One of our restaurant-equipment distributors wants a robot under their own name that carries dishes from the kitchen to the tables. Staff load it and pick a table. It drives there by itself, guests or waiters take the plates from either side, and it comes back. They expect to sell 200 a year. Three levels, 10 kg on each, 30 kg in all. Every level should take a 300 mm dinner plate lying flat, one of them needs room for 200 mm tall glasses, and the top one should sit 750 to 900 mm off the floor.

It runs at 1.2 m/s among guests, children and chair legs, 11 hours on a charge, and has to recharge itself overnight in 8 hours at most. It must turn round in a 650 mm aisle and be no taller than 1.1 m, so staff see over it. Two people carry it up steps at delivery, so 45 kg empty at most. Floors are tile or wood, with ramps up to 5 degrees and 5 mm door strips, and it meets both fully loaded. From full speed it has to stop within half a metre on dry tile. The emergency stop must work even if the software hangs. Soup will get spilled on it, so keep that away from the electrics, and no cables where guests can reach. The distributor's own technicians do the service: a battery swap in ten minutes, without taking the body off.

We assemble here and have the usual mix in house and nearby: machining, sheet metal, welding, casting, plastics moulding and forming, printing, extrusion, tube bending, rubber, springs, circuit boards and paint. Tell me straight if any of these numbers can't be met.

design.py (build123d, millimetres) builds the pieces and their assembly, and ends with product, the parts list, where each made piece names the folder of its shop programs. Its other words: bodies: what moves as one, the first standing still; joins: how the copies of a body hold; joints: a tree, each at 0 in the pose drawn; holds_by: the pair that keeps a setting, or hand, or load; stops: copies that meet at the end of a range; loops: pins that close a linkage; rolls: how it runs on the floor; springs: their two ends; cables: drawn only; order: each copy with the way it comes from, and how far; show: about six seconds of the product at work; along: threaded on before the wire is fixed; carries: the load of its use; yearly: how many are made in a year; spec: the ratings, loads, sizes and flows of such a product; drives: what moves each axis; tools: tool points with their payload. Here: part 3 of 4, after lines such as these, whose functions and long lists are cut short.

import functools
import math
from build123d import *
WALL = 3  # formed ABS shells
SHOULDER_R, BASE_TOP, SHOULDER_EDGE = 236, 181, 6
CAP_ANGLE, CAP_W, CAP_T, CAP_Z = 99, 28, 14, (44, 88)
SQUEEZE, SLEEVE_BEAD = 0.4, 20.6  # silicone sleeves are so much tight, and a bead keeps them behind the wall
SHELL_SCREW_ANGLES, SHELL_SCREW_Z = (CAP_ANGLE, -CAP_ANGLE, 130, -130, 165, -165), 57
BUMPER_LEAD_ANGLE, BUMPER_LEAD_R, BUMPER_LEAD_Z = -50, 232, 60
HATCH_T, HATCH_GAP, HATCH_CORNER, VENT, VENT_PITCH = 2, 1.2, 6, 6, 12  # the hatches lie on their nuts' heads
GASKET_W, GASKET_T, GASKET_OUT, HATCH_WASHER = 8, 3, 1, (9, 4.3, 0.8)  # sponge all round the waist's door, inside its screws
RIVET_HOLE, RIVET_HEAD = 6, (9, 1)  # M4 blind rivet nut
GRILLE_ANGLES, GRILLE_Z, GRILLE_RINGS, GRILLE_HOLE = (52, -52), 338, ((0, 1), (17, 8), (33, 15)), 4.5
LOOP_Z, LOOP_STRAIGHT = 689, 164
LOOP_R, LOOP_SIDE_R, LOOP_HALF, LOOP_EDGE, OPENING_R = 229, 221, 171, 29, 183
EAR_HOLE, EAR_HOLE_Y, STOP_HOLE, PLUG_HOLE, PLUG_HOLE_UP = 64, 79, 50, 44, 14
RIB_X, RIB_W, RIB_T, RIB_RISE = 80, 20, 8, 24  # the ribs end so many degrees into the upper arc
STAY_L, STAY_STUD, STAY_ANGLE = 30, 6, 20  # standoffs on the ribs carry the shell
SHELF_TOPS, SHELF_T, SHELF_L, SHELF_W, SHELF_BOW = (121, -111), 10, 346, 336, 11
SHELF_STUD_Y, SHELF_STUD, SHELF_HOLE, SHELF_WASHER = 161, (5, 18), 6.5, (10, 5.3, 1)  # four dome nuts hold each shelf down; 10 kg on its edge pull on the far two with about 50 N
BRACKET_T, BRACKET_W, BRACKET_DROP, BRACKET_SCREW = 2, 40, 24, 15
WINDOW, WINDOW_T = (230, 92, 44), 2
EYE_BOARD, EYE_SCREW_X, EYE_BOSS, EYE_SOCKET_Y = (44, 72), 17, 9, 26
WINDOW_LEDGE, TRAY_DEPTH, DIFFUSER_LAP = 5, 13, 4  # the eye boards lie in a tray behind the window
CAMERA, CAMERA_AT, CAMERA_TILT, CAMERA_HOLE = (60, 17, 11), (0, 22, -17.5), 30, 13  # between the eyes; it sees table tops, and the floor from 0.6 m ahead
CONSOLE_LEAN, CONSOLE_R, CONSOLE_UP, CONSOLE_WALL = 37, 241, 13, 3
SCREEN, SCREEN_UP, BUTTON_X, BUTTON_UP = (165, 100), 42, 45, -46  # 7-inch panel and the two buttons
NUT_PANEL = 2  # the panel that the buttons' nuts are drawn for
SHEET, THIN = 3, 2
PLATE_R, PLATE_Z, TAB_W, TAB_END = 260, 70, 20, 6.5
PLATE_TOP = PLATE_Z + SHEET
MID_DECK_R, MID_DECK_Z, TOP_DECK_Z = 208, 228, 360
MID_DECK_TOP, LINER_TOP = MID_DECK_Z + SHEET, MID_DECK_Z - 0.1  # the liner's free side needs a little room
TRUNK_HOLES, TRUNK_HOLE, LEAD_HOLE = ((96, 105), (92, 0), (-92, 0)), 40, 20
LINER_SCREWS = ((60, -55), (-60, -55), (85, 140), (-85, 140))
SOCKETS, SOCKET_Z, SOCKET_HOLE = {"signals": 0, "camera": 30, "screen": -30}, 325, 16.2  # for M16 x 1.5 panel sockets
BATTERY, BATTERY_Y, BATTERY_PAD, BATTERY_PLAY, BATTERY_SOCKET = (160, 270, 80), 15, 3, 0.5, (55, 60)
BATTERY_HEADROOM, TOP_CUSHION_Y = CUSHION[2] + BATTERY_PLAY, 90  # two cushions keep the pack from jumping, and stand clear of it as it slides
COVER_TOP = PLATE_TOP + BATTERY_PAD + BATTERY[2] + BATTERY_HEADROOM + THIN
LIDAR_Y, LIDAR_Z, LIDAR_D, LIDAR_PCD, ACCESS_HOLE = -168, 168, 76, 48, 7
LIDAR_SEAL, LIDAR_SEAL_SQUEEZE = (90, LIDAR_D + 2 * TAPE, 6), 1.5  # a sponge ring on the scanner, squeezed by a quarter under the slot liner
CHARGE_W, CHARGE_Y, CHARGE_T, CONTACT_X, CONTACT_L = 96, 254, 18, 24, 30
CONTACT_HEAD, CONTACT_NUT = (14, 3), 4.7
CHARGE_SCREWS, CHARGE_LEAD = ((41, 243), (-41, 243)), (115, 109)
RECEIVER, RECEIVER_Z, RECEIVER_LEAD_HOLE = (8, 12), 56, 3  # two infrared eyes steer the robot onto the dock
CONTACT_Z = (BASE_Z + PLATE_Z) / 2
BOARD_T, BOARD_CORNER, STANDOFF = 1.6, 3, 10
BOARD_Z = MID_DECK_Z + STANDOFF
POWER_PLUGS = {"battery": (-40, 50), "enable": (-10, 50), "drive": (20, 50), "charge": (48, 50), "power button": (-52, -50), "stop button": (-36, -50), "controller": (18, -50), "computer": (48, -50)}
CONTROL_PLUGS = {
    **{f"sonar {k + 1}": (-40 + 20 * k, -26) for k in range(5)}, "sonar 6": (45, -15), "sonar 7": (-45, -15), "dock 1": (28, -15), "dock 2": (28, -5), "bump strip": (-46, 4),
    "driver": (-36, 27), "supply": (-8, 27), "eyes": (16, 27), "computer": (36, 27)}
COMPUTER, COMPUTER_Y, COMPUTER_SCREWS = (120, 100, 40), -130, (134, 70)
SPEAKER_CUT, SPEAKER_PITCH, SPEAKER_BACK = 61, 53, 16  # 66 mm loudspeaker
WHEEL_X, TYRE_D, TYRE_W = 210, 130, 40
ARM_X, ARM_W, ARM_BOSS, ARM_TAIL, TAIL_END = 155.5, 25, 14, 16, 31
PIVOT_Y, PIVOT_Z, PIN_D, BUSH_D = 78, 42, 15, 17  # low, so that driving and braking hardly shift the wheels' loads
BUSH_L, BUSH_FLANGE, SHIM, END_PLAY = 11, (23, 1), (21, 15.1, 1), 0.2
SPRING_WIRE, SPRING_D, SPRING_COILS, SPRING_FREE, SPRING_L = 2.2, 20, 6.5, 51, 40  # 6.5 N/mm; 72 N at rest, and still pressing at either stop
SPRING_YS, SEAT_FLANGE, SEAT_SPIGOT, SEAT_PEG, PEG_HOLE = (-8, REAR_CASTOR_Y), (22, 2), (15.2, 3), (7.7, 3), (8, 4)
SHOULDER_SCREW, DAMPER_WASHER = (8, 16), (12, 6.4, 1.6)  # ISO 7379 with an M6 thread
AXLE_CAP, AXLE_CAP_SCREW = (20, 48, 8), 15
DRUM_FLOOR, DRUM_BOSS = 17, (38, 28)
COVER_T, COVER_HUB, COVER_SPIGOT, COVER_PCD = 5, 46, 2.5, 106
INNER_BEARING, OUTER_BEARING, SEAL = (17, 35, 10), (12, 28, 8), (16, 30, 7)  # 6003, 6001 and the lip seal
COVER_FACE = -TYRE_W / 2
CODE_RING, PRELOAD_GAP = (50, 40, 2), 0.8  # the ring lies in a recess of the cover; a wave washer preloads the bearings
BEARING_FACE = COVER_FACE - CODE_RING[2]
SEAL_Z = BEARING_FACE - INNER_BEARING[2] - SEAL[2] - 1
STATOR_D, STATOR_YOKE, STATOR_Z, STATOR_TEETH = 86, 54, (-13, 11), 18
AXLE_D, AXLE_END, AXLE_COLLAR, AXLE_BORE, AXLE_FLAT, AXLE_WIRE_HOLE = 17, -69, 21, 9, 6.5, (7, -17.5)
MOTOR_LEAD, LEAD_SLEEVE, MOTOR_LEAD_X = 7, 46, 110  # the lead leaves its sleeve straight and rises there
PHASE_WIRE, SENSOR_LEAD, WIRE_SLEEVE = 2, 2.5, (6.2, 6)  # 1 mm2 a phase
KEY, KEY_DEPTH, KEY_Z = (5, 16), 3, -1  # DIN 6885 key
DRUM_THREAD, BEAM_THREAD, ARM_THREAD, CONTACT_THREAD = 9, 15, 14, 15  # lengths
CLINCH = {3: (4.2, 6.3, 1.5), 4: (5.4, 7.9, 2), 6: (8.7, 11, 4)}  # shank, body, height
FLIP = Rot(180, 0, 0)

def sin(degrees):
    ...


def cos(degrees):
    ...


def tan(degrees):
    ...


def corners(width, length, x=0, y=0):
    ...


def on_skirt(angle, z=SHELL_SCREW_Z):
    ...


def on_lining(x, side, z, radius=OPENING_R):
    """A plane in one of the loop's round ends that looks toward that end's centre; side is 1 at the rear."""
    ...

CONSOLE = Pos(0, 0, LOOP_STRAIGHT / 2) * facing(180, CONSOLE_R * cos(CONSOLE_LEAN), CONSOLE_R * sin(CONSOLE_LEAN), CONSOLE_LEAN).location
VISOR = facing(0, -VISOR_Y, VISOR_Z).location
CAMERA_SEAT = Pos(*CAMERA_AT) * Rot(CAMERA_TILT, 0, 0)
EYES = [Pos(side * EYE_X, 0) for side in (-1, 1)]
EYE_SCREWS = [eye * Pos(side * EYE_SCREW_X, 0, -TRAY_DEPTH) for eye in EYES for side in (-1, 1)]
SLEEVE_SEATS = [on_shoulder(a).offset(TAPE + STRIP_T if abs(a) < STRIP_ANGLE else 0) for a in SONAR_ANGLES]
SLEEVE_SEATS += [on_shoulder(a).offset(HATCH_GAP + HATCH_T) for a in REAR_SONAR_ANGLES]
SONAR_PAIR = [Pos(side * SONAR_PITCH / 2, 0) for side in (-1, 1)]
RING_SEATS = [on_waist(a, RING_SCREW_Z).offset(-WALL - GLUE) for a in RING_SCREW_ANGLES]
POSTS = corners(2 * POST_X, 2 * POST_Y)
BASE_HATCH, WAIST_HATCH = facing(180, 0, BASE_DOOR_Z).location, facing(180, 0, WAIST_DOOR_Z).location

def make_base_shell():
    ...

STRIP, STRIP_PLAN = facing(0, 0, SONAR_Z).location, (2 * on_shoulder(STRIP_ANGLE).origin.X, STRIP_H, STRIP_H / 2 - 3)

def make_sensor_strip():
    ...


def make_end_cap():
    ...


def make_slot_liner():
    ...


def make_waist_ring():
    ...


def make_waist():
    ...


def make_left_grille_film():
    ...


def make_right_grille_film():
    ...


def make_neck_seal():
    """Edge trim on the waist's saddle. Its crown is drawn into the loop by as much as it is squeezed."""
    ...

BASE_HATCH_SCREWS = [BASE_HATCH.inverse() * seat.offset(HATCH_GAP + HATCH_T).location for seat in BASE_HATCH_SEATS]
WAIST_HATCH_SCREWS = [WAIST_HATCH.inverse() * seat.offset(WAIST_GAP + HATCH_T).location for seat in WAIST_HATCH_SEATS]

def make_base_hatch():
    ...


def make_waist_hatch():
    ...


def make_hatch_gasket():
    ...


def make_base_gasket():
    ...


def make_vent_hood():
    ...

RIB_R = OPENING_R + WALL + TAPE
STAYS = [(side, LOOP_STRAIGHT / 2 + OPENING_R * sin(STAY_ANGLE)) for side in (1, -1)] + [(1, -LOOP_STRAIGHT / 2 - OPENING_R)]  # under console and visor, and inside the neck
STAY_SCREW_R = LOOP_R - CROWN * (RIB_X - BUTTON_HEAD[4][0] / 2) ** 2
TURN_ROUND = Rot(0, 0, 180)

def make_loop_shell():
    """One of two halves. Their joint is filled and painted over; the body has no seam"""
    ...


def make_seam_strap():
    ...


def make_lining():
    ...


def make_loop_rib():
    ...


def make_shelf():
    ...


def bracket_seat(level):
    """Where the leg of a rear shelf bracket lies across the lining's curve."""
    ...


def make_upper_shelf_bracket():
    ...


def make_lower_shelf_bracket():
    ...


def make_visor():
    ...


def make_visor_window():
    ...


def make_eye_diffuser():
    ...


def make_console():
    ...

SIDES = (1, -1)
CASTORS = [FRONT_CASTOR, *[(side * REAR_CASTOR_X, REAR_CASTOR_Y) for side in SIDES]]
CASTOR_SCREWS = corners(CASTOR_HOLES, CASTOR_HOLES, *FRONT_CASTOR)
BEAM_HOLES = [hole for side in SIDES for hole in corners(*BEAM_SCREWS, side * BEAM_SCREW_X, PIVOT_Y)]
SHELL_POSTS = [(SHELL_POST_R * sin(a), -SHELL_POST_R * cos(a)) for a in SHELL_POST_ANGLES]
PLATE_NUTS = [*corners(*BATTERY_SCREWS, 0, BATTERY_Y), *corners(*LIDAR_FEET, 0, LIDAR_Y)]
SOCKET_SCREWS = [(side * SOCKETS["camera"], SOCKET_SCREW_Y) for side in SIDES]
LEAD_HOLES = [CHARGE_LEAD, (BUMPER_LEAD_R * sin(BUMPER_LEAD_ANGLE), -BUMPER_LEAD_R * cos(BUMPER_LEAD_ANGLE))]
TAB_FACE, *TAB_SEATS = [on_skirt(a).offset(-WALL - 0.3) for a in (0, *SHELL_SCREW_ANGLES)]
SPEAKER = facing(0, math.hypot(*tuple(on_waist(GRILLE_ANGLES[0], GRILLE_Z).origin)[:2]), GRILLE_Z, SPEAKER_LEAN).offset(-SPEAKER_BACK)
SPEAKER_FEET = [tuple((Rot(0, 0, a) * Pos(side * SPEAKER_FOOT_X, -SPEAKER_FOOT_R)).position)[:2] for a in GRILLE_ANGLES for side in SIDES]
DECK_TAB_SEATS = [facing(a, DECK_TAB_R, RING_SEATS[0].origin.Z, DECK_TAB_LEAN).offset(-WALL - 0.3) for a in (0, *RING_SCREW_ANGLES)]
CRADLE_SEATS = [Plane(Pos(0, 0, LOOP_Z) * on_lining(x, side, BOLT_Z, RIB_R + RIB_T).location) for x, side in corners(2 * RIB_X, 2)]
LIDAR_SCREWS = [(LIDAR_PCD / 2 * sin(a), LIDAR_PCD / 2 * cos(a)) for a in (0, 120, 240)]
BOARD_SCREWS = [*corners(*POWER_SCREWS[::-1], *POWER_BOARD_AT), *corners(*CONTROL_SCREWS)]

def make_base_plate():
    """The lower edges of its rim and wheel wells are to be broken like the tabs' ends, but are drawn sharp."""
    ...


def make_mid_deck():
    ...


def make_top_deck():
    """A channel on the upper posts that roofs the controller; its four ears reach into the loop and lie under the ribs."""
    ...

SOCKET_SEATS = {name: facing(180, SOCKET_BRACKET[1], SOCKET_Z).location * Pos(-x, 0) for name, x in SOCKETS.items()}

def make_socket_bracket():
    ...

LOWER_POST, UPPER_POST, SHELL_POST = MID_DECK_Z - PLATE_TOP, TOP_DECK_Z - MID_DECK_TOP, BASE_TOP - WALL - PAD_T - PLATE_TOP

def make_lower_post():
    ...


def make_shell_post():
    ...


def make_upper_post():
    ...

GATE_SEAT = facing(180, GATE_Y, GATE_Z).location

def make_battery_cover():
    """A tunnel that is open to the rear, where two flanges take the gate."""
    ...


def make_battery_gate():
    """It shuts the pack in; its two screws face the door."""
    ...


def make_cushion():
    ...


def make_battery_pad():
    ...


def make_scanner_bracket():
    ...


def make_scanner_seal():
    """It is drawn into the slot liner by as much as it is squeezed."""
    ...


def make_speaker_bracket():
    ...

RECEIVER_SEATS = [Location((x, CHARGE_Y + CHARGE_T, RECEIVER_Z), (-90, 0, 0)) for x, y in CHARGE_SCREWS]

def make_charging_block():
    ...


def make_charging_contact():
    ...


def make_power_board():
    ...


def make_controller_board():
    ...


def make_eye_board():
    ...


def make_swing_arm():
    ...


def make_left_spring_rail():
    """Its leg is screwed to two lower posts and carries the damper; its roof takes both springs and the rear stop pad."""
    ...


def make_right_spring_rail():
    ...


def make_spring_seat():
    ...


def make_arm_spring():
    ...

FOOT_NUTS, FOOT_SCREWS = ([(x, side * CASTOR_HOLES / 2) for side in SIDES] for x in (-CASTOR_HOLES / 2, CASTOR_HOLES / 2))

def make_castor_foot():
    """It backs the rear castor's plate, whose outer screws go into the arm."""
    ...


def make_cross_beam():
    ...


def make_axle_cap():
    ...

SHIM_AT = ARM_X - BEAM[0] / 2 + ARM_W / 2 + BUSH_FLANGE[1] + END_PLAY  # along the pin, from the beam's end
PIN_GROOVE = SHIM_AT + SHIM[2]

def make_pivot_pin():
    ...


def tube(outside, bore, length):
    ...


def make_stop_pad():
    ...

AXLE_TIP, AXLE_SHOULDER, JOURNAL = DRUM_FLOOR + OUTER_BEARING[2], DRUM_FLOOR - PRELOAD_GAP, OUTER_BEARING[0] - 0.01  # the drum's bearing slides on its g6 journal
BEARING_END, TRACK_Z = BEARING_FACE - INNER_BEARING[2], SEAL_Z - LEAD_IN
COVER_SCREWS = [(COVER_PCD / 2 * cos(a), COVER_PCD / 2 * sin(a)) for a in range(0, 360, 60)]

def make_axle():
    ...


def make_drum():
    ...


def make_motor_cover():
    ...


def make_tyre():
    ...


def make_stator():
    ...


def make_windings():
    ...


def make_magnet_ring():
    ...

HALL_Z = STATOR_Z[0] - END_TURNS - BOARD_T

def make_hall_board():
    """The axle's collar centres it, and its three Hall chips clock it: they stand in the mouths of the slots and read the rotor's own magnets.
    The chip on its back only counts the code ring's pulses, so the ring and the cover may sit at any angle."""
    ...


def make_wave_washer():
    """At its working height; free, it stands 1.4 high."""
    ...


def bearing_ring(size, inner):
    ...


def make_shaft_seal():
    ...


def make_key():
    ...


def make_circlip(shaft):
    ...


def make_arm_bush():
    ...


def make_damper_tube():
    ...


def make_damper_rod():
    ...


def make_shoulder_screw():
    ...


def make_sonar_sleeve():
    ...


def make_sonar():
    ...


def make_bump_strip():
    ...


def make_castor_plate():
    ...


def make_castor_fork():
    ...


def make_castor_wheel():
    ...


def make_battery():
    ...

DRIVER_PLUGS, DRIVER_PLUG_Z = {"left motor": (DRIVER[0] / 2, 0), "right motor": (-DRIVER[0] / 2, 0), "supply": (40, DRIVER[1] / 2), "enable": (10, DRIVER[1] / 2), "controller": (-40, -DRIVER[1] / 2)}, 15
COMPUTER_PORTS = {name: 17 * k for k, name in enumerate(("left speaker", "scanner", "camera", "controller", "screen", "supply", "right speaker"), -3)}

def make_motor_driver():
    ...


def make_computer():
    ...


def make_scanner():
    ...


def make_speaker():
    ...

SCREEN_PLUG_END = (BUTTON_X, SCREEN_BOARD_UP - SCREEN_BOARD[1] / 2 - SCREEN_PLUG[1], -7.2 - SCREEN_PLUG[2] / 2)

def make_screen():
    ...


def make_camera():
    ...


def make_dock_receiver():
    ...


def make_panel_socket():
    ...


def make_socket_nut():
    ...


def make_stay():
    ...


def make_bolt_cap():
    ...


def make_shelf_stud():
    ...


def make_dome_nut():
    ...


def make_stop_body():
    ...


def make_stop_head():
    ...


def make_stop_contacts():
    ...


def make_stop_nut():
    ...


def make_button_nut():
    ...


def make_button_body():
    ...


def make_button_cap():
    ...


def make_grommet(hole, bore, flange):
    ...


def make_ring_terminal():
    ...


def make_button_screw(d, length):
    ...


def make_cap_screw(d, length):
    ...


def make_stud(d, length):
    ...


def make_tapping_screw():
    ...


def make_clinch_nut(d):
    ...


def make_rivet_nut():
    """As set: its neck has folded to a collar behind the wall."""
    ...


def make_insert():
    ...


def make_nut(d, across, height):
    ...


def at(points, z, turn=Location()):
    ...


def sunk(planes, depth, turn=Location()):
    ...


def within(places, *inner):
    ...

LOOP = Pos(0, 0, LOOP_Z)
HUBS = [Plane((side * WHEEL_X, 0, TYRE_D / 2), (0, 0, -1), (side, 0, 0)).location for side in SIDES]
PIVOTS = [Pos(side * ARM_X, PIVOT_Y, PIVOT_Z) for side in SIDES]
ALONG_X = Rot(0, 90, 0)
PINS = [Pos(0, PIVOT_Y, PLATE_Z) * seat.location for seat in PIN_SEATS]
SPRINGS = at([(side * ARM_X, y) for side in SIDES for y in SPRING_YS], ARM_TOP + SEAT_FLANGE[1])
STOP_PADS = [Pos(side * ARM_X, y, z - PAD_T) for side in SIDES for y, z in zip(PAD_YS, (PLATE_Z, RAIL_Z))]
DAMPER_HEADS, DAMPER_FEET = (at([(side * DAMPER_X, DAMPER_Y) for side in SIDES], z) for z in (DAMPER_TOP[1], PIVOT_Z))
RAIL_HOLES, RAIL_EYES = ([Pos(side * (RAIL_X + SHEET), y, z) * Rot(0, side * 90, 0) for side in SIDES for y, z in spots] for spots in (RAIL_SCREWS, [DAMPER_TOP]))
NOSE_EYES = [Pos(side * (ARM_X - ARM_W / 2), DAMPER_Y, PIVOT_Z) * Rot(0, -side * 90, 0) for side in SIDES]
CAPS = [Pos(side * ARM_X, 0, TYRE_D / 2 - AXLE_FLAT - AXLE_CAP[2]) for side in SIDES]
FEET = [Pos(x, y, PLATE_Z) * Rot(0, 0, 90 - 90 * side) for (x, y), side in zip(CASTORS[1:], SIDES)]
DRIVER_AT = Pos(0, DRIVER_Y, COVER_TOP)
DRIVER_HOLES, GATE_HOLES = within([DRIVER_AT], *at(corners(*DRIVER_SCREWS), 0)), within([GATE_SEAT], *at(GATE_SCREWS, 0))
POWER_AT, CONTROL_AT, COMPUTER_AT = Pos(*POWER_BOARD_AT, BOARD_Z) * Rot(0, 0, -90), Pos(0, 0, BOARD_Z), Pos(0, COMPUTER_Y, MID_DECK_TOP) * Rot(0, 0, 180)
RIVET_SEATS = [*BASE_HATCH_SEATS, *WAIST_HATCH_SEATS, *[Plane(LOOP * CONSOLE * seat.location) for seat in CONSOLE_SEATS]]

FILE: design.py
RIVET_NUTS = sunk(RIVET_SEATS, RIVET_HEAD[1] + 0.06 - HATCH_GAP)
CASTOR_PLACES = at(CASTORS, PLATE_Z, Rot(0, 0, 90))
CONTACTS = [Plane((side * CONTACT_X, CHARGE_Y + CHARGE_T, CONTACT_Z), (-side, 0, 0), (0, 1, 0)).location for side in SIDES]
SPEAKERS = [Rot(0, 0, a) * SPEAKER.location for a in GRILLE_ANGLES]
SPEAKER_HOLES = within(SPEAKERS, *at(corners(SPEAKER_PITCH, SPEAKER_PITCH), 0))
BRACKETS = [LOOP * Pos(x, 0) * Rot(0, 0, 90 - 90 * side) for x, side in corners(2 * RIB_X, 2)]
BRACKET_SEATS = [Plane(place * bracket_seat(level).location) for level in (0, 1) for place in BRACKETS]
SHELF_STUDS = [place * Pos(0, SHELF_STUD_Y, top - SHELF_T) for top in SHELF_TOPS for place in BRACKETS]
STAY_SEATS = [Plane(LOOP * on_lining(x, side, z, RIB_R + RIB_T).location * FLIP) for x in (RIB_X, -RIB_X) for side, z in STAYS]
SLEEVES = within(sunk(SLEEVE_SEATS, 0), *SONAR_PAIR)
CAMERA_PLACE = LOOP * VISOR * CAMERA_SEAT
EYE_BOARDS = within([LOOP * VISOR * eye for eye in EYES], Pos(0, 0, -TRAY_DEPTH))
SCREEN_AT, STOP_AT, BUTTON_AT = (LOOP * CONSOLE * Pos(x, y) for x, y in ((0, SCREEN_UP), (-BUTTON_X, BUTTON_UP), (BUTTON_X, BUTTON_UP)))
DECK_NUTS = [*corners(*COMPUTER_SCREWS, 0, COMPUTER_Y), *SPEAKER_FEET]

if __name__ == "__main__":
    def copies(piece, places):
        return [place * piece for place in places]

    m3, m4, m6 = (make_clinch_nut(d) for d in (3, 4, 6))
    assembly = Compound(children=[
        make_base_plate(),  # Base plate-1
        *copies(m6, at(CASTOR_SCREWS, PLATE_TOP) + within(FEET, *at(FOOT_NUTS, SHEET))),  # Castor nut
        *copies(m4, at(PLATE_NUTS, PLATE_Z, FLIP)),  # Plate nut
        *copies(m4, sunk(TAB_SEATS + DECK_TAB_SEATS[1:], SHEET, FLIP)),  # Tab nut
        *copies(make_grommet(LEAD_HOLE, 15, 25), at(LEAD_HOLES, PLATE_TOP)),  # Lead grommet
        *copies(make_castor_plate(), CASTOR_PLACES),  # Castor plate
        *copies(make_castor_fork(), CASTOR_PLACES),  # Castor fork
        *copies(make_castor_wheel(), CASTOR_PLACES),  # Castor wheel
        *copies(make_castor_foot(), FEET),  # Castor foot
        *copies(make_button_screw(6, 10), at(CASTOR_SCREWS, PLATE_Z - 2, FLIP) + within(FEET, *at(FOOT_NUTS, -2, FLIP))),  # Castor screw
        *copies(make_button_screw(6, 16), within(FEET, *at(FOOT_SCREWS, -2, FLIP))),  # Tail screw
        Pos(0, PIVOT_Y, PLATE_Z) * make_cross_beam(),  # Cross beam-1
        *copies(make_cap_screw(5, 16), at(BEAM_HOLES, PLATE_TOP)),  # Beam screw
        *copies(make_pivot_pin(), PINS),  # Pivot pin
        *copies(tube(*SHIM), within(PINS, Pos(0, 0, SHIM_AT))),  # Pin shim
        *copies(make_circlip(PIN_D), within(PINS, Pos(0, 0, PIN_GROOVE))),  # Pin circlip
        *copies(make_swing_arm(), PIVOTS),  # Swing arm

        *copies(make_arm_bush(), within(PIVOTS, *[Rot(0, side * 90, 0) * Pos(0, 0, ARM_W / 2) for side in SIDES])),  # Arm bush
        *copies(make_axle_cap(), CAPS),  # Axle cap
        *copies(make_cap_screw(5, 20), within(CAPS, *at([(0, side * AXLE_CAP_SCREW) for side in SIDES], 0, FLIP))),  # Axle cap screw
        *copies(make_stop_pad(), STOP_PADS + at(SHELL_POSTS, PLATE_TOP + SHELL_POST)),  # Stop pad
        make_left_spring_rail(),  # Left spring rail-1
        make_right_spring_rail(),  # Right spring rail-1
        *copies(make_cap_screw(8, 20), RAIL_HOLES),  # Rail screw
        *copies(make_nut(6, 10, 5.2), within(RAIL_EYES, Pos(0, 0, -SHEET) * FLIP)),  # Damper nut
        *copies(make_arm_spring(), SPRINGS),  # Arm spring
        *copies(make_spring_seat(), within(SPRINGS, Pos(0, 0, -SEAT_FLANGE[1])) + within(SPRINGS, Pos(0, 0, SPRING_L + SEAT_FLANGE[1]) * FLIP)),  # Spring seat
        *copies(make_damper_tube(), DAMPER_HEADS),  # Damper tube
        *copies(make_damper_rod(), within(DAMPER_FEET, FLIP)),  # Damper rod
        *copies(tube(*DAMPER_WASHER), RAIL_EYES + NOSE_EYES),  # Damper washer
        *copies(make_shoulder_screw(), within(RAIL_EYES + NOSE_EYES, Pos(0, 0, DAMPER_WASHER[2]))),  # Damper screw
        *copies(make_axle(), HUBS),  # Axle
        *copies(make_key(), within(HUBS, Pos(AXLE_D / 2 - KEY_DEPTH, 0, KEY_Z) * ALONG_X)),  # Stator key
        *copies(tube(AXLE_BORE + SQUEEZE, MOTOR_LEAD, LEAD_SLEEVE), within(HUBS, Pos(0, 0, AXLE_END - 2))),  # Lead sleeve
        *copies(tube(AXLE_WIRE_HOLE[0] + SQUEEZE / 2, *WIRE_SLEEVE), within(HUBS, Pos(AXLE_BORE / 2, 0, AXLE_WIRE_HOLE[1]) * ALONG_X)),  # Wire sleeve
        *copies(make_stator(), HUBS),  # Stator
        *copies(make_windings(), HUBS),  # Windings
        *copies(make_hall_board(), HUBS),  # Hall board
        *copies(make_circlip(AXLE_D), within(HUBS, Pos(0, 0, STATOR_Z[1]))),  # Stator circlip
        *copies(make_wave_washer(), within(HUBS, Pos(0, 0, AXLE_SHOULDER))),  # Wave washer
        *copies(make_drum(), HUBS),  # Drum
        *copies(make_magnet_ring(), HUBS),  # Magnet ring
        *copies(make_tyre(), HUBS),  # Tyre
        *copies(make_motor_cover(), HUBS),  # Motor cover
        *copies(tube(*CODE_RING), within(HUBS, Pos(0, 0, BEARING_FACE))),  # Code ring
        *copies(make_shaft_seal(), within(HUBS, Pos(0, 0, SEAL_Z))),  # Shaft seal
        *copies(bearing_ring(INNER_BEARING, True), within(HUBS, Pos(0, 0, BEARING_END))),  # Cover bearing inner ring
        *copies(bearing_ring(INNER_BEARING, False), within(HUBS, Pos(0, 0, BEARING_END))),  # Cover bearing outer ring
        *copies(bearing_ring(OUTER_BEARING, True), within(HUBS, Pos(0, 0, DRUM_FLOOR))),  # Drum bearing inner ring
        *copies(bearing_ring(OUTER_BEARING, False), within(HUBS, Pos(0, 0, DRUM_FLOOR))),  # Drum bearing outer ring
        *copies(make_button_screw(4, 12), within(HUBS, *at(COVER_SCREWS, COVER_FACE - COVER_T, FLIP))),  # Cover screw
        Pos(0, BATTERY_Y, PLATE_TOP) * make_battery_pad(),  # Battery pad-1
        Pos(0, BATTERY_Y, PLATE_TOP + BATTERY_PAD) * make_battery(),  # Battery-1
        Pos(0, BATTERY_Y, PLATE_TOP) * make_battery_cover(),  # Battery cover-1
        Pos(0, LIDAR_Y, PLATE_TOP) * make_scanner_bracket(),  # Scanner bracket-1
        Pos(0, LIDAR_Y, LIDAR_Z) * make_scanner(),  # Laser scanner-1
        Pos(0, LIDAR_Y, BASE_TOP + LIDAR_SEAL_SQUEEZE - LIDAR_SEAL[2]) * make_scanner_seal(),  # Scanner seal-1
        *copies(make_button_screw(3, 6), within([Pos(0, LIDAR_Y)], *at(LIDAR_SCREWS, LIDAR_Z - THIN, FLIP))),  # Scanner screw
        *copies(m4, within(DRIVER_HOLES + GATE_HOLES, Pos(0, 0, -THIN) * FLIP)),  # Battery cover nut
        GATE_SEAT * make_battery_gate(),  # Battery gate-1
        *copies(make_cushion(), [GATE_SEAT * FLIP, *at([(0, BATTERY_Y + side * TOP_CUSHION_Y) for side in SIDES], COVER_TOP - THIN, FLIP)]),  # Cushion
        *copies(make_button_screw(4, 8), within(GATE_HOLES, Pos(0, 0, THIN))),  # Gate screw
        DRIVER_AT * make_motor_driver(),  # Motor driver-1
        *copies(make_button_screw(4, 8), at(PLATE_NUTS, PLATE_TOP + THIN)),  # Plate screw
        *copies(make_button_screw(4, 6), within(DRIVER_HOLES, Pos(0, 0, 2))),  # Driver screw
        *copies(tube(CLINCH[3][0], 3, STANDOFF), at(BOARD_SCREWS, MID_DECK_Z)),  # Standoff
        POWER_AT * make_power_board(),  # Power board-1
        CONTROL_AT * make_controller_board(),  # Controller board-1
        *copies(make_button_screw(3, 6), at(BOARD_SCREWS, BOARD_Z + BOARD_T)),  # Board screw
        Pos(0, 0, PLATE_Z) * make_charging_block(),  # Charging block-1
        *copies(make_insert(), at(CHARGE_SCREWS, PLATE_Z)),  # Block insert
        *copies(make_button_screw(4, 8), at(CHARGE_SCREWS, PLATE_TOP)),  # Charging block screw
        *copies(make_charging_contact(), CONTACTS),  # Charging contact
        *copies(make_dock_receiver(), RECEIVER_SEATS),  # Dock receiver
        *copies(make_ring_terminal(), within(CONTACTS, Pos(0, 0, -CHARGE_T - CONTACT_NUT) * FLIP)),  # Ring terminal
        *copies(make_nut(5, 8, CONTACT_NUT), [contact * Pos(0, 0, -CHARGE_T - z) * FLIP * Rot(0, 0, 30) for z in (0, CONTACT_NUT + 0.8) for contact in CONTACTS]),  # Contact nut
        *copies(make_lower_post(), at(POSTS, PLATE_TOP, Rot(0, 0, 90))),  # Lower post
        *copies(make_upper_post(), at(POSTS, MID_DECK_TOP, Rot(0, 0, 30))),  # Upper post
        *copies(make_stud(8, 35), at(POSTS, MID_DECK_Z + 19)),  # Post stud
        *copies(make_shell_post(), at(SHELL_POSTS, PLATE_TOP)),  # Shell post
        *copies(make_cap_screw(8, 20), at(POSTS, PLATE_Z, FLIP) + at(POSTS, TOP_DECK_Z + SHEET) + at(SHELL_POSTS, PLATE_Z, FLIP)),  # Post screw
        make_base_shell(),  # Base shell-1
        STRIP * make_sensor_strip(),  # Sensor strip-1
        *copies(make_sonar_sleeve(), SLEEVES),  # Sonar sleeve
        *copies(make_sonar(), sunk(SLEEVE_SEATS, 0)),  # Sonar
        make_bump_strip(),  # Bump strip-1
        *copies(make_end_cap(), [Rot(0, 0, side * CAP_ANGLE) for side in SIDES]),  # End cap
        *copies(make_cap_screw(4, 16), sunk(map(on_skirt, SHELL_SCREW_ANGLES[:2]), -6)),  # End cap screw
        *copies(make_button_screw(4, 10), sunk([*map(on_skirt, SHELL_SCREW_ANGLES[2:]), *RING_SEATS], 0)),  # Shell screw
        make_slot_liner(),  # Slot liner-1
        make_mid_deck(),  # Mid deck-1
        *copies(m4, at(LINER_SCREWS, MID_DECK_TOP) + at(DECK_NUTS, MID_DECK_Z, FLIP)),  # Deck nut
        *copies(make_button_screw(4, 8), at(LINER_SCREWS, LINER_TOP - WALL, FLIP) + at(DECK_NUTS[:4], MID_DECK_TOP + 2) + at(DECK_NUTS[4:], MID_DECK_TOP + THIN)),  # Deck screw
        *copies(make_grommet(TRUNK_HOLE, 32, 48), at(TRUNK_HOLES, MID_DECK_TOP)),  # Trunk grommet
        COMPUTER_AT * make_computer(),  # Computer-1
        *copies(make_speaker_bracket(), [Rot(0, 0, a) for a in GRILLE_ANGLES]),  # Speaker bracket
        *copies(make_speaker(), SPEAKERS),  # Speaker
        *copies(m3, within(SPEAKER_HOLES, Pos(0, 0, -THIN) * FLIP)),  # Speaker nut
        *copies(make_button_screw(3, 6), within(SPEAKER_HOLES, Pos(0, 0, 0.8))),  # Speaker screw
        make_top_deck(),  # Top deck-1
        *copies(m6, sunk(CRADLE_SEATS, SHEET, FLIP)),  # Cradle nut
        make_socket_bracket(),  # Socket bracket-1
        *copies(m4, at(SOCKET_SCREWS, TOP_DECK_Z + SHEET)),  # Socket bracket nut
        *copies(make_button_screw(4, 8), at(SOCKET_SCREWS, TOP_DECK_Z - THIN, FLIP)),  # Socket bracket screw
        SOCKET_SEATS["signals"] * make_panel_socket(),  # Signal socket-1
        SOCKET_SEATS["signals"] * make_socket_nut(),  # Signal socket nut-1
        *copies(make_panel_socket(), [SOCKET_SEATS["camera"], SOCKET_SEATS["screen"]]),  # USB socket
        *copies(make_socket_nut(), [SOCKET_SEATS["camera"], SOCKET_SEATS["screen"]]),  # USB socket nut
        make_waist_ring(),  # Waist ring-1
        make_waist(),  # Waist-1
        make_left_grille_film(),  # Left grille film-1
        make_right_grille_film(),  # Right grille film-1
        make_neck_seal(),  # Neck seal-1
        BASE_HATCH * make_base_hatch(),  # Base hatch-1
        WAIST_HATCH * make_waist_hatch(),  # Waist hatch-1
        WAIST_HATCH * make_hatch_gasket(),  # Hatch gasket-1
        BASE_HATCH * make_base_gasket(),  # Base gasket-1
        WAIST_HATCH * make_vent_hood(),  # Vent hood-1
        *copies(make_rivet_nut(), RIVET_NUTS),  # Rivet nut
        *copies(tube(*HATCH_WASHER), within(RIVET_NUTS[4:8], Pos(0, 0, RIVET_HEAD[1]))),  # Hatch washer
        *copies(make_button_screw(4, 12), within([BASE_HATCH], *BASE_HATCH_SCREWS) + within([WAIST_HATCH], *WAIST_HATCH_SCREWS) + sunk(RIVET_SEATS[8:], -HATCH_GAP - HATCH_T)),  # Hatch screw
        LOOP * make_lining(),  # Lining-1
        *copies(make_loop_rib(), [LOOP * Pos(side * RIB_X, 0) for side in SIDES]),  # Loop rib
        *copies(make_stay(), sunk(STAY_SEATS, 0)),  # Loop standoff
        *copies(make_loop_shell(), [LOOP, LOOP * TURN_ROUND]),  # Loop shell
        LOOP * make_seam_strap(),  # Seam strap-1
        *copies(make_button_screw(4, 10), sunk(STAY_SEATS, RIB_R + RIB_T - STAY_SCREW_R)),  # Loop screw
        *copies(make_button_screw(6, 16), sunk(CRADLE_SEATS, -RIB_T - 0.08)),  # Loop bolt
        *copies(make_bolt_cap(), sunk(CRADLE_SEATS, OPENING_R - RIB_R - RIB_T)),  # Bolt cap
        *copies(make_upper_shelf_bracket(), BRACKETS),  # Upper shelf bracket
        *copies(make_lower_shelf_bracket(), BRACKETS),  # Lower shelf bracket
        *copies(make_button_screw(4, 12), sunk(BRACKET_SEATS, -BRACKET_T)),  # Bracket screw
        *copies(make_shelf(), [LOOP * Pos(0, 0, top - SHELF_T) for top in SHELF_TOPS]),  # Shelf
        *copies(make_shelf_stud(), within(SHELF_STUDS, Pos(0, 0, -BRACKET_T))),  # Shelf stud
        *copies(tube(*SHELF_WASHER), within(SHELF_STUDS, Pos(0, 0, SHELF_T))),  # Shelf washer
        *copies(make_dome_nut(), within(SHELF_STUDS, Pos(0, 0, SHELF_T + SHELF_WASHER[2]))),  # Shelf nut
        LOOP * VISOR * make_visor(),  # Visor-1
        LOOP * VISOR * Pos(0, 0, -WINDOW_T) * make_visor_window(),  # Visor window-1
        *copies(make_eye_diffuser(), [LOOP * VISOR * eye * Pos(0, 0, -2 * WINDOW_T) for eye in EYES]),  # Eye diffuser
        *copies(make_eye_board(), EYE_BOARDS),  # Eye board
        *copies(make_tapping_screw(), [LOOP * VISOR * screw * Pos(0, 0, BOARD_T) for screw in EYE_SCREWS]),  # Eye screw
        CAMERA_PLACE * make_camera(),  # Depth camera-1
        LOOP * CONSOLE * make_console(),  # Console-1
        SCREEN_AT * make_screen(),  # Touch screen-1
        STOP_AT * make_stop_body(),  # Stop button body-1
        STOP_AT * make_stop_head(),  # Stop button head-1
        STOP_AT * Pos(0, 0, NUT_PANEL - CONSOLE_WALL) * make_stop_nut(),  # Stop button nut-1
        STOP_AT * make_stop_contacts(),  # Stop button contacts-1
        BUTTON_AT * make_button_body(),  # Power button body-1
        BUTTON_AT * make_button_cap(),  # Power button cap-1
        BUTTON_AT * Pos(0, 0, NUT_PANEL - CONSOLE_WALL) * make_button_nut(),  # Power button nut-1
    ])


# ---------------------------------------------------------------- cables
def cable(d, *way, on="frame", moving=1, finish="black rubber"):
    """Straight runs with rounded corners. The first `moving` points ride on the body `on`."""
    points = [Vector(p) for p in way]
    runs = [b - a for a, b in zip(points, points[1:])]
    through = [(points[0], runs[0])]
    for corner, before, after in zip(points[1:], runs, runs[1:]):
        room = [run.length * (0.95 if run is runs[0] or run is runs[-1] else 0.49) for run in (before, after)]
        reach = min(max(4.5 * d * tan(before.get_angle(after) / 2), 3 * d), *room)
        through += [(corner - before.normalized() * reach, before), (corner + after.normalized() * reach, after)]
    through.append((points[-1], runs[-1]))
    return {"d": d, "finish": finish, "through": [[on if k < moving else "frame", xyz(p), xyz(v.normalized())] for k, (p, v) in enumerate(through)]}


def xyz(vector):
    return [round(v, 3) for v in vector]


def spot(place, *point):
    return (place * Pos(*point)).position


def from_power(name, z, aside=0):
    """Out of a socket at the power board's edge, and up to the height z."""
    x, y = POWER_PLUGS[name]
    plug, out = (spot(POWER_AT, x + aside, y + math.copysign(more, y), BOARD_T + 4) for more in (0, 22))
    return [plug, out, Vector(out.X, out.Y, z)]


def to_driver(name, reach, aside=0):
    """From so far before a socket in the driver's side, into it."""
    x, y = DRIVER_PLUGS[name]
    out = Vector(0, y).normalized() if y else Vector(x, 0).normalized()
    plug = spot(DRIVER_AT, x + aside, y, DRIVER_PLUG_Z) + out * 8
    return [plug + out * reach, plug]


def to_controller(name, z):
    return riser(*CONTROL_PLUGS[name], z, BOARD_Z + BOARD_T + 6)


def to_computer(name, z):
    port, out = (spot(COMPUTER_AT, COMPUTER_PORTS[name], -COMPUTER[1] / 2 - more, 18) for more in (4, 28))
    return [Vector(out.X, out.Y, z), out, port]


def riser(x, y, bottom, top):
    return [(x, y, bottom), (x, y, top)]


def round_lining(x, centre, *angles):
    """Points behind the lining, about the loop's upper (1) or lower (-1) centre; the angles rise from the rear."""
    radius = RIB_R + RIB_T + 7
    return [(x, radius * cos(a), LOOP_Z + centre * LOOP_STRAIGHT / 2 + radius * sin(a)) for a in angles]


def down_to_socket(x, name, *pin):
    """Down the loop's rear beside a rib, out through the ear's hole, and round into a socket."""
    seat, y = SOCKET_SEATS[name], EAR_HOLE_Y + abs(x) / 2 - 13
    return [*round_lining(x, -1, 0, -25, -48), *riser(x, y, LOOP_EXIT + 45, LOOP_EXIT), spot(seat, pin[0], pin[1] + 30, 76), spot(seat, *pin, 76), spot(seat, *pin, -5)]


def over_the_top(side, x):
    """From under the visor in through the shell, and over to the rear."""
    hole = LOOP * TURN_ROUND * CONSOLE * Pos(side * (BUTTON_X + x - 20), PLUG_HOLE_UP)
    return [spot(hole, 0, -8, -2), spot(hole, 0, 4, -36), *round_lining(side * x, 1, 115, 90, 65, 40, 15)]


def from_socket(name, *pin):
    return [spot(SOCKET_SEATS[name], *pin, -15), spot(SOCKET_SEATS[name], *pin, -45)]


TRUNK_X, SIDE_RUN_Y, DECK_RUN, LOOP_EXIT, HIGH_RUN = TRUNK_HOLES[1][0], -135, 282, TOP_DECK_Z + 22, COVER_TOP + 35
POWER_X, POWER_Y = TRUNK_HOLES[0]
CABLES = []
for side, finish in ((-1, "red rubber"), (1, "black rubber")):
    pole, x = 3.6 * side, POWER_X + 3.6 * side
    pack = Vector(BATTERY_SOCKET[0] + pole, BATTERY_Y + BATTERY[1] / 2 + 5, PLATE_TOP + BATTERY_PAD + BATTERY_SOCKET[1])
    lug, lead = spot(CONTACTS[side < 0], 13.5, 0, -CHARGE_T - CONTACT_NUT - 2.2), Vector(CHARGE_LEAD) + Vector(-2, 1.2 * side)
    CABLES += [
        cable(4, *from_power("battery", DECK_RUN, -pole), *riser(x, POWER_Y + 7, DECK_RUN, 172), (x, pack.Y + 32, pack.Z + 16), pack + Vector(0, 32, 0), pack, finish=finish),
        cable(4, *from_power("drive", DECK_RUN, pole), *riser(x, POWER_Y, DECK_RUN, COVER_TOP + DRIVER_PLUG_Z), *to_driver("supply", 36 - pole, pole), finish=finish),
        cable(2.2, *from_power("charge", DECK_RUN, 0.7 * pole), *riser(x, POWER_Y - 7, DECK_RUN, 160), *riser(lead.X, lead.Y, 110, CONTACT_Z), (1.2 * side, lead.Y, CONTACT_Z), (1.2 * side, lug.Y, CONTACT_Z), lug, finish=finish),
    ]
for n, (side, hub, name) in enumerate(zip(SIDES, HUBS, ("left", "right")), 1):
    hole, joint, arm = AXLE_WIRE_HOLE[1], AXLE_WIRE_HOLE[1] - 10, {"on": f"{name} arm", "moving": 9}
    receiver, lead, sonar = RECEIVER_SEATS[n - 1], Vector(CHARGE_LEAD) + Vector(2, -1.2 * side), SLEEVE_SEATS[4 + n].location
    CABLES += [
        cable(MOTOR_LEAD, spot(hub, 0, 0, joint), *riser(side * MOTOR_LEAD_X, 0, TYRE_D / 2, 130), *to_driver(f"{name} motor", 34), on=f"{name} arm", moving=2),
        *[cable(PHASE_WIRE, spot(hub, 28 * cos(a), 28 * sin(a), hole + 1.5), spot(hub, 16, y, hole + z), spot(hub, x, y, hole + z), spot(hub, x, y, joint), **arm)
          for a, x, y, z in ((-20, -1.5, -1.1, 1.3), (20, -1.5, 1.1, 1.3), (0, 0.8, -1.3, -0.7))],
        cable(SENSOR_LEAD, spot(hub, 20 * cos(55), 20 * sin(55), HALL_Z + 0.8), spot(hub, 24, 15, hole - 0.6), spot(hub, 24, 1, hole - 0.6), spot(hub, 0, 1, hole - 0.6), spot(hub, 0, 1, joint), **arm),
        cable(2.5, spot(SPEAKERS[side < 0], 0, -29, -20), spot(SPEAKERS[side < 0], 0, -48, -30), *to_computer(f"{name} speaker", DECK_RUN)),
        cable(2.5, spot(sonar, 0, 0, -18.5), spot(sonar, 0, 0, -50), (side * 62, 175, COVER_TOP + 10), (side * 80, 70, HIGH_RUN), *riser(side * (TRUNK_X - 6), 10, HIGH_RUN, DECK_RUN + 12), *to_controller(f"sonar {5 + n}", DECK_RUN + 12)),
        cable(2, spot(receiver, 0, 0, -RECEIVER[1]), (receiver.position.X, lead.Y + 12, RECEIVER_Z), (60, lead.Y, RECEIVER_Z), *riser(lead.X, lead.Y, RECEIVER_Z, 110), *riser(POWER_X + 9, POWER_Y - 3 * side, 160, DECK_RUN + 16),
              *to_controller(f"dock {n}", DECK_RUN + 16)),
        cable(2.5, spot(EYE_BOARDS[side > 0], 0, EYE_SOCKET_Y, -6), spot(EYE_BOARDS[side > 0], 0, EYE_SOCKET_Y, -24), *over_the_top(side, 24), *down_to_socket(side * 65, "signals", -3.5 * side, 0)),
        cable(2.5, spot(STOP_AT, 5 * side, -19, -39), spot(STOP_AT, 5 * side, -45, -50), *down_to_socket(69.5 + 1.5 * side, "signals", 1.3 * side, -1.5)),
    ]
for k, (seat, x, y, z) in enumerate(zip(SLEEVE_SEATS, (-96, -92, -88, 88, 96), (-10, -5, 0, -4, -8), (122, 128, 134, 134, 122))):
    CABLES.append(cable(2.5, spot(seat.location, 0, 0, -18.5), spot(seat.location, 0, 0, -42), (x, SIDE_RUN_Y - 45, z), *riser(x, y, z, DECK_RUN - 3 * k), *to_controller(f"sonar {k + 1}", DECK_RUN - 3 * k)))
bumper, plug = on_skirt(BUMPER_LEAD_ANGLE, BUMPER_LEAD_Z).origin, SCREEN_AT * Pos(*SCREEN_PLUG_END)
CABLES += [
    cable(2.5, bumper, *riser(*LEAD_HOLES[1], BUMPER_LEAD_Z, 88), (-TRUNK_X - 8, SIDE_RUN_Y - 15, 116), *riser(-TRUNK_X - 6, 4, 116, DECK_RUN + 4), *to_controller("bump strip", DECK_RUN + 4)),
    cable(3, *to_driver("controller", 20)[::-1], (-TRUNK_X + 14, -35, HIGH_RUN), *riser(-TRUNK_X + 8, -6, HIGH_RUN, DECK_RUN + 8), *to_controller("driver", DECK_RUN + 8)),
    cable(2.5, *from_power("enable", DECK_RUN), *riser(POWER_X - 10, POWER_Y + 3, DECK_RUN, HIGH_RUN), *to_driver("enable", 44)),
    cable(3.5, (LIDAR_D / 2, LIDAR_Y, LIDAR_Z + 5), (TRUNK_X, LIDAR_Y, LIDAR_Z + 5), *riser(TRUNK_X, 4, LIDAR_Z + 5, DECK_RUN + 6), *to_computer("scanner", DECK_RUN + 6)),
    cable(3, *to_controller("computer", DECK_RUN + 6)[::-1], *to_computer("controller", DECK_RUN + 6)),
    cable(4, *from_power("controller", DECK_RUN), *to_controller("supply", DECK_RUN)),
    cable(3, *from_power("computer", DECK_RUN + 14), *to_computer("supply", DECK_RUN + 14)),
    cable(4, *from_power("stop button", DECK_RUN + 10), (-30, 45, DECK_RUN + 10), *from_socket("signals", 2, -2)[::-1]),
    cable(3, *from_power("power button", DECK_RUN + 16), (-36, 45, DECK_RUN + 16), *from_socket("signals", 2, 2)[::-1]),
    cable(2.5, *from_socket("signals", -2, 0), *to_controller("eyes", DECK_RUN + 20)),
    *[cable(4, *from_socket(name, 0, 0), *to_computer(name, SOCKET_Z)) for name in ("camera", "screen")],
    cable(3, spot(BUTTON_AT, 4, -1.4, -32), spot(BUTTON_AT, 4, -8, -44), spot(BUTTON_AT, 4, -45, -52), *down_to_socket(-69, "signals", 0, 1.5)),
    cable(4, plug.position, spot(plug, 0, -16, -2), spot(plug, -10, -26, -28), *round_lining(-16, 1, 18), *down_to_socket(-61, "screen", 0, 0)),
    cable(4, CAMERA_PLACE.position, spot(LOOP * VISOR, 0, CAMERA_AT[1], -36), *over_the_top(1, 16), *down_to_socket(61, "camera", 0, 0)),
]


# ---------------------------------------------------------------- pieces, joins and order
def made(folder, material, finish, **more):
    return {"folder": folder, "material": material, "finish": finish, **more}


def bought(name, material, finish, grams, **more):
    return {"bought": name, "material": material, "finish": finish, "grams": grams, **more}


def thread(male, d, pitch, start, end):
    return {"male": male, "d": d, "pitch": pitch, "from": list(start), "to": list(end)}


def names(piece, *numbers):
    """One number n gives the copies 1 to n, two give the first to the second."""
    return [f"{piece}-{k}" for k in range(numbers[0] if len(numbers) > 1 else 1, numbers[-1] + 1)]


def put(copies, way=None, travel=30):
    return {"put": [copies] if isinstance(copies, str) else copies, **({"from": xyz(way), "travel": travel} if way else {})}


def each(copies, ways, travel=30):
    return [put(copy, way, travel) for copy, way in zip(copies, ways)]


def group(name, *steps):
    return {"group": name, "steps": list(steps)}


def normals(places, sign=1):
    return [Plane(place).z_dir * sign if isinstance(place, Location) else place.z_dir * sign for place in places]


def joined(copies, host, how):
    return [[copy, host, how] for copy in copies]


WHITE, BLUE, BLACK, STEEL, ALUMINIUM = "#f4f4f2 paint", "#1222b4 paint", "black plastic", "structural steel S355", "aluminium 6061-T6"
CASTOR, MOTOR = "swivel castor, top plate 60 x 60, 50 x 20 rubber, 40 kg", "frameless outer-rotor motor 86 x 24, 18 slots, 20 poles, 24 V 150 W, 3.5 N m"
STOP_BUTTON, POWER_BUTTON = "emergency stop button 22 mm, 30 mm head, twist release, 2 NC", "panel push button 16 mm, latching, flush, 3 A"
DAMPER = "hydraulic damper with eyes 6/15, stroke 35, without gas pressure, 1.6 N s/mm both ways, 800 N"
ABOVE, BELOW, FRONT, REAR = Vector(0, 0, 1), Vector(0, 0, -1), Vector(0, -1, 0), Vector(0, 1, 0)
LEFT, RIGHT = Vector(1, 0, 0), Vector(-1, 0, 0)
CONSOLE_OUT = Plane(CONSOLE).z_dir
WHEELS = ((1, "left", LEFT), (2, "right", RIGHT))
RAILS = {1: "Left spring rail-1", 2: "Right spring rail-1"}
CASTOR_NAMES = ("front castor", "rear left castor", "rear right castor")
SIGNAL_SOCKET, USB_SOCKET = "sealed circular panel socket, 8 pins, M16 x 1.5, 60 V 3 A", "USB-C panel coupler, M16 x 1.5, 5 V 3 A"
GRILLE_FILMS = "pair of self-adhesive polyurethane film discs 78 x 0.1"
SOCKET_THREAD, SOCKET_NUT_THREAD = thread(True, 16, 1.5, (0, 0, -15), (0, 0, 0)), thread(False, 16, 1.5, (0, 0, -NUT_PANEL), (0, 0, -NUT_PANEL - 3))
SHELF_BRACKETS, LOOP_HALVES = names("Upper shelf bracket", 4) + names("Lower shelf bracket", 4), names("Loop shell", 2)


def castor(n):
    return put([f"Castor {part}-{n}" for part in ("plate", "fork", "wheel")], BELOW)

def rocker(n, name, out):
    """The steps that hang a swing arm on the cross beam."""
    return [group(f"{name} arm", put(f"Swing arm-{n}"), *each(names("Arm bush", 2 * n - 1, 2 * n), (LEFT, RIGHT))),
            put(f"Pivot pin-{n}", out, 35), put(f"@{name} arm", out, 40), put(f"Pin shim-{n}", out, 10), put(f"Pin circlip-{n}", out, 10)]


def springing(n, name, out):
    """The steps that fit an arm's springs, their rail and the damper."""
    pair = (2 * n - 1, 2 * n)
    return [
        put(names("Spring seat", *pair), ABOVE), put(names("Arm spring", *pair), ABOVE), put(names("Spring seat", 2 * n + 3, 2 * n + 4), ABOVE),
        group(f"{name} rail", put(RAILS[n]), put(f"Stop pad-{2 * n}", BELOW)),
        put(f"@{name} rail", ABOVE, 110), put(names("Rail screw", *pair), out),  # a clamp under the arm's belly draws the rail down on the springs, with 145 N
        put(f"Damper washer-{n}", out, 10), put(f"Damper washer-{n + 2}", -out, 10), put([f"Damper tube-{n}", f"Damper rod-{n}"], ABOVE, 150),
        put(f"Damper screw-{n}", out), put(f"Damper nut-{n}", -out, 10), put(f"Damper screw-{n + 2}", -out),  # 6 N m
    ]


def drive_unit(n, name, out):
    """The steps that fit a swing arm's castor, and build its hub motor and raise it into the arm; out points away from the robot."""
    pair, rear_pair = (2 * n - 1, 2 * n), (2 * n + 3, 2 * n + 4)
    return [
        group(f"{name} stator", put([f"Stator-{n}", f"Windings-{n}"]), put(f"Hall board-{n}", -out)),
        group(f"{name} drum", put(f"Drum-{n}"), put([f"Drum bearing inner ring-{n}", f"Drum bearing outer ring-{n}"], -out, 55), put(f"Magnet ring-{n}", -out, 45), put(f"Tyre-{n}", -out, 50)),
        group(f"{name} cover", put(f"Motor cover-{n}"), put([f"Cover bearing inner ring-{n}", f"Cover bearing outer ring-{n}"], out), put(f"Code ring-{n}", out)),
        group(
            f"{name} hub motor", put(f"Axle-{n}"), put([f"Stator key-{n}", f"Wire sleeve-{n}"], BELOW), put(f"Lead sleeve-{n}", -out, 50), put(f"@{name} stator", out, 55), put(f"Stator circlip-{n}", out), put(f"Wave washer-{n}", out),
            put(f"@{name} cover", -out, 60),  # a sleeve 22 x 17.5 reaches through the empty seal bore and presses on the inner ring alone, 10 mm up to the collar
            put(f"@{name} drum", out, 60),  # on an arbor press: the axle stands in a collet, and a cup on the ram guides the drum against the magnets' pull
            put(names("Cover screw", 6 * n - 5, 6 * n), -out),
            put(f"Shaft seal-{n}", -out, 45)),  # greased, over a thin guard sleeve that covers the flat
        group(f"{name} foot", put(f"Castor foot-{n}"), put(names("Castor nut", *rear_pair), ABOVE)),
        put(f"@{name} foot", BELOW), castor(n + 1), put(names("Castor screw", *rear_pair) + names("Tail screw", *pair), BELOW, 18),
        put(f"@{name} hub motor", BELOW, 140), put(f"Axle cap-{n}", BELOW, 70), put(names("Axle cap screw", *pair), BELOW, 60),  # 4 N m
    ]


product = {
    "name": "Loop-body restaurant delivery robot",
    "yearly": 200,
    "pieces": {
        "Base shell": made("base_shell", "ABS", BLUE),
        "Sensor strip": made("sensor_strip", "ABS", WHITE),
        "End cap": made("end_cap", "PA12", WHITE),
        "Slot liner": made("slot_liner", "ABS", BLACK),
        "Waist ring": made("waist_ring", "ABS", BLACK),
        "Waist": made("waist", "ABS", WHITE),
        "Base hatch": made("base_hatch", "ABS", BLUE),
        "Waist hatch": made("waist_hatch", "ABS", WHITE),
        "Vent hood": made("vent_hood", "PA12", WHITE),
        "Loop shell": made("loop_shell", "ABS", WHITE),
        "Seam strap": made("seam_strap", "ABS", "white plastic"),
        "Lining": made("lining", "ABS", BLUE),
        "Loop rib": made("loop_rib", ALUMINIUM, "aluminium"),
        "Shelf": made("shelf", "acrylic", "#dfe3e6 plastic"),
        "Upper shelf bracket": made("upper_shelf_bracket", "stainless steel 304", "stainless steel"),
        "Lower shelf bracket": made("lower_shelf_bracket", "stainless steel 304", "stainless steel"),
        "Visor": made("visor", "ABS", BLUE),
        "Visor window": made("visor_window", "acrylic", "#1c2444 plastic"),
        "Eye diffuser": made("eye_diffuser", "acrylic", "#38c8ff plastic"),
        "Console": made("console", "ABS", WHITE),
        "Base plate": made("base_plate", STEEL, "black paint"),
        "Mid deck": made("mid_deck", "aluminium 5052-H32", "aluminium"),
        "Top deck": made("top_deck", STEEL, "black paint"),
        "Socket bracket": made("socket_bracket", "steel DC01", "black paint"),
        "Lower post": made("lower_post", ALUMINIUM, "aluminium"),
        "Upper post": made("upper_post", ALUMINIUM, "aluminium"),
        "Shell post": made("shell_post", ALUMINIUM, "aluminium"),
        "Battery cover": made("battery_cover", "steel DC01", "black paint"),
        "Battery pad": made("battery_pad", "foam", "black foam"),
        "Battery gate": made("battery_gate", "steel DC01", "black paint"),
        "Cushion": made("cushion", "foam", "black foam"),
        "Scanner bracket": made("scanner_bracket", "steel DC01", "black paint"),
        "Scanner seal": made("scanner_seal", "foam", "black foam"),
        "Speaker bracket": made("speaker_bracket", "steel DC01", "black paint"),
        "Charging block": made("charging_block", "PA12", BLACK),
        "Charging contact": made("charging_contact", "brass C360", "nickel", threads=[thread(True, 5, 0.8, (0, 0, -CONTACT_L), (0, 0, CONTACT_THREAD - CONTACT_L))]),
        "Power board": made("power_board", "FR4", "green plastic"),
        "Controller board": made("controller_board", "FR4", "green plastic"),
        "Eye board": made("eye_board", "FR4", "green plastic"),
        "Pivot pin": made("pivot_pin", "steel C45", "steel"),
        "Swing arm": made("swing_arm", ALUMINIUM, "aluminium"),
        "Axle cap": made("axle_cap", STEEL, "zinc steel"),
        "Castor foot": made("castor_foot", STEEL, "zinc steel"),
        "Cross beam": made("cross_beam", ALUMINIUM, "aluminium"),
        "Stop pad": made("stop_pad", "rubber", "black rubber"),
        "Left spring rail": made("left_spring_rail", "mild steel S235", "black paint"),
        "Right spring rail": made("right_spring_rail", "mild steel S235", "black paint"),
        "Arm spring": made("arm_spring", "spring steel", "zinc steel"),
        "Spring seat": made("spring_seat", "acetal (POM)", BLACK),
        "Axle": made("axle", "steel C45", "steel"),
        "Drum": made("drum", ALUMINIUM, "aluminium"),
        "Motor cover": made("motor_cover", ALUMINIUM, "aluminium"),
        "Tyre": made("tyre", "rubber", "black rubber"),
        "Stator": bought(MOTOR, "steel", "steel", 680),
        "Windings": bought(MOTOR, "copper", "copper", 190),
        "Magnet ring": bought(MOTOR, "steel", "nickel", 300),
        "Hall board": bought("motor sensor board 86 x 21, three Hall switches and a 1024-pulse incremental head, 5 V", "FR4", "green plastic", 12),
        "Code ring": bought("incremental magnetic encoder ring 50 x 40 x 2", "ferrite", "black plastic", 6),
        "Lead sleeve": bought("silicone cable sleeve 9.4 x 7", "silicone", "black rubber", 1.6),
        "Wire sleeve": bought("silicone cable sleeve 7.2 x 6.2", "silicone", "white rubber", 0.1),
        "Wave washer": bought("wave spring washer 12 x 17 x 0.25, for 12 mm shaft, 50 N at 0.8 mm", "spring steel", "steel", 0.22, flexible=True),
        "Shaft seal": bought("rotary shaft seal 16 x 30 x 7, type A, nbr", "rubber NBR", "black rubber", 7.8),
        "Cover bearing inner ring": {"bought": "BEARING 6003"},
        "Cover bearing outer ring": {"bought": "BEARING 6003"},
        "Drum bearing inner ring": {"bought": "BEARING 6001"},
        "Drum bearing outer ring": {"bought": "BEARING 6001"},
        "Stator key": bought("parallel key DIN6885 A 5 x 5 x 16, steel C45", "steel", "steel", 2.9),
        "Stator circlip": bought("shaft circlip DIN 471 17 x 1, groove 16.2 x 1.1", "spring steel", "blackened steel", 0.8, flexible=True),
        "Pin circlip": bought("shaft circlip DIN 471 15 x 1, groove 14.3 x 1.1", "spring steel", "blackened steel", 0.72, flexible=True),
        "Pin shim": bought("shim ring 15 x 21 x 1, steel, DIN 988", "steel", "steel", 1.33),
        "Arm bush": bought("flanged plain bush 15 x 17 x 12, flange 23, plastic", "PA6", "dark grey plastic", 1.15),
        "Damper tube": bought(DAMPER, "steel", "black paint", 65),
        "Damper rod": bought(DAMPER, "steel", "chrome", 27),
        "Damper screw": bought("shoulder screw 8 x 16, M6, ISO 7379, 12.9", "steel", "blackened steel", 13.5, threads=[thread(True, 6, 1, (0, 0, -2.6), (0, 0, -11))]),
        "Castor plate": bought(CASTOR, "steel", "zinc steel", 86),
        "Castor fork": bought(CASTOR, "steel", "zinc steel", 93),
        "Castor wheel": bought(CASTOR, "rubber", "dark grey rubber", 33),
        "Battery": bought("LiFePO4 battery pack 25.6 V 25 Ah with protection board and thermistor, XT60", "plastic", "blue plastic", 5600),
        "Motor driver": bought("two-channel brushless servo driver 24 V, 2 x 15 A, CAN, with hard-wired quick-stop input and dynamic brake", "aluminium", "black paint", 380),
        "Computer": bought("fanless navigation computer 12 V 15 W with Wi-Fi and audio amplifier", "aluminium", "dark grey paint", 520),
        "Laser scanner": bought("360 degree laser scanner 76 x 41, 25 m, 5 V 2 W", "plastic", BLACK, 190, threads=[thread(False, 3, 0.5, (x, y, 0), (x, y, 6)) for x, y in LIDAR_SCREWS]),
        "Depth camera": bought("infrared stereo depth camera module 60 x 17 x 11, USB-C, 5 V 1.5 W", "aluminium", "dark grey paint", 25),
        "Dock receiver": bought("infrared beacon receiver 38 kHz, 8 x 12, with lead, 5 V", "plastic", BLACK, 1),
        "Sonar": bought("ultrasonic range sensor, two 16 mm transducers, 5 V", "aluminium", "aluminium", 9, inside="dark grey paint"),
        "Sonar sleeve": bought("transducer sleeve with bead, for a 16 mm can in a 19 mm hole, silicone", "silicone", "black rubber", 1.2),
        "Bump strip": bought("safety edge switch strip 26 x 7, normally open with end resistor, 24 V", "rubber EPDM", "#f4f4f2 rubber", 170),
        "Speaker": bought("loudspeaker 66 mm, square frame, 4 ohm, 5 W", "steel", "black paint", 138),
        "Touch screen": bought("7 inch touch screen 1024 x 600 with USB-C video board, 5 V 3 W", "glass", BLACK, 260),
        "Stop button body": bought(STOP_BUTTON, "plastic", "yellow plastic", 14, threads=[thread(True, 22, 1.5, (0, 0, -13), (0, 0, -0.5))]),
        "Stop button head": bought(STOP_BUTTON, "plastic", "red plastic", 9),
        "Stop button nut": bought(STOP_BUTTON, "plastic", BLACK, 4, threads=[thread(False, 22, 1.5, (0, 0, -NUT_PANEL), (0, 0, -NUT_PANEL - 6))]),
        "Stop button contacts": bought(STOP_BUTTON, "plastic", BLACK, 28),
        "Power button body": bought(POWER_BUTTON, "stainless steel", "stainless steel", 13.7, threads=[thread(True, 16, 1, (0, 0, -15), (0, 0, 0))]),
        "Power button cap": bought(POWER_BUTTON, "stainless steel", "stainless steel", 2.3),
        "Power button nut": bought(POWER_BUTTON, "stainless steel", "stainless steel", 2.4, threads=[thread(False, 16, 1, (0, 0, -NUT_PANEL), (0, 0, -NUT_PANEL - 3))]),
        "Signal socket": bought(SIGNAL_SOCKET, "brass", "nickel", 21, threads=[SOCKET_THREAD]),
        "Signal socket nut": bought(SIGNAL_SOCKET, "brass", "nickel", 2.8, threads=[SOCKET_NUT_THREAD]),
        "USB socket": bought(USB_SOCKET, "brass", "nickel", 20, threads=[SOCKET_THREAD]),
        "USB socket nut": bought(USB_SOCKET, "brass", "nickel", 2.8, threads=[SOCKET_NUT_THREAD]),
        "Neck seal": bought("edge trim seal with sponge crown, 20 high, for a 3 mm edge, EPDM", "rubber EPDM", "#b4b7bb rubber", 90),
        "Bolt cap": bought("sealing cap for a 14 mm hole, food-grade silicone", "silicone", "#1222b4 rubber", 0.6),
        "Hatch gasket": bought("self-adhesive closed-cell EPDM sponge strip 8 x 3, cut to 490", "foam", "black foam", 1.8),
        "Base gasket": bought("self-adhesive closed-cell EPDM sponge strip 3 x 2, cut to 585", "foam", "black foam", 0.5),
        "Left grille film": bought(GRILLE_FILMS, "plastic", BLACK, 0.6),
        "Right grille film": bought(GRILLE_FILMS, "plastic", BLACK, 0.6),
        "Shelf stud": {"bought": "STUD M5x18", "material": "stainless steel", "finish": "stainless steel"},
        "Shelf nut": {"bought": "DIN1587 M5", "material": "stainless steel", "finish": "stainless steel"},
        "Loop standoff": bought("male-female hexagon standoff M4 x 30 + 6, 7 across flats, brass", "brass", "brass", 10.6,
                                threads=[thread(True, 4, 0.7, (0, 0, 0), (0, 0, -STAY_STUD)), thread(False, 4, 0.7, (0, 0, STAY_L), (0, 0, STAY_L - 8))]),
        "Lead grommet": bought("rubber grommet for a 20 mm hole, 20 x 15, 3 mm panel", "rubber", "black rubber", 2.2, flexible=True),
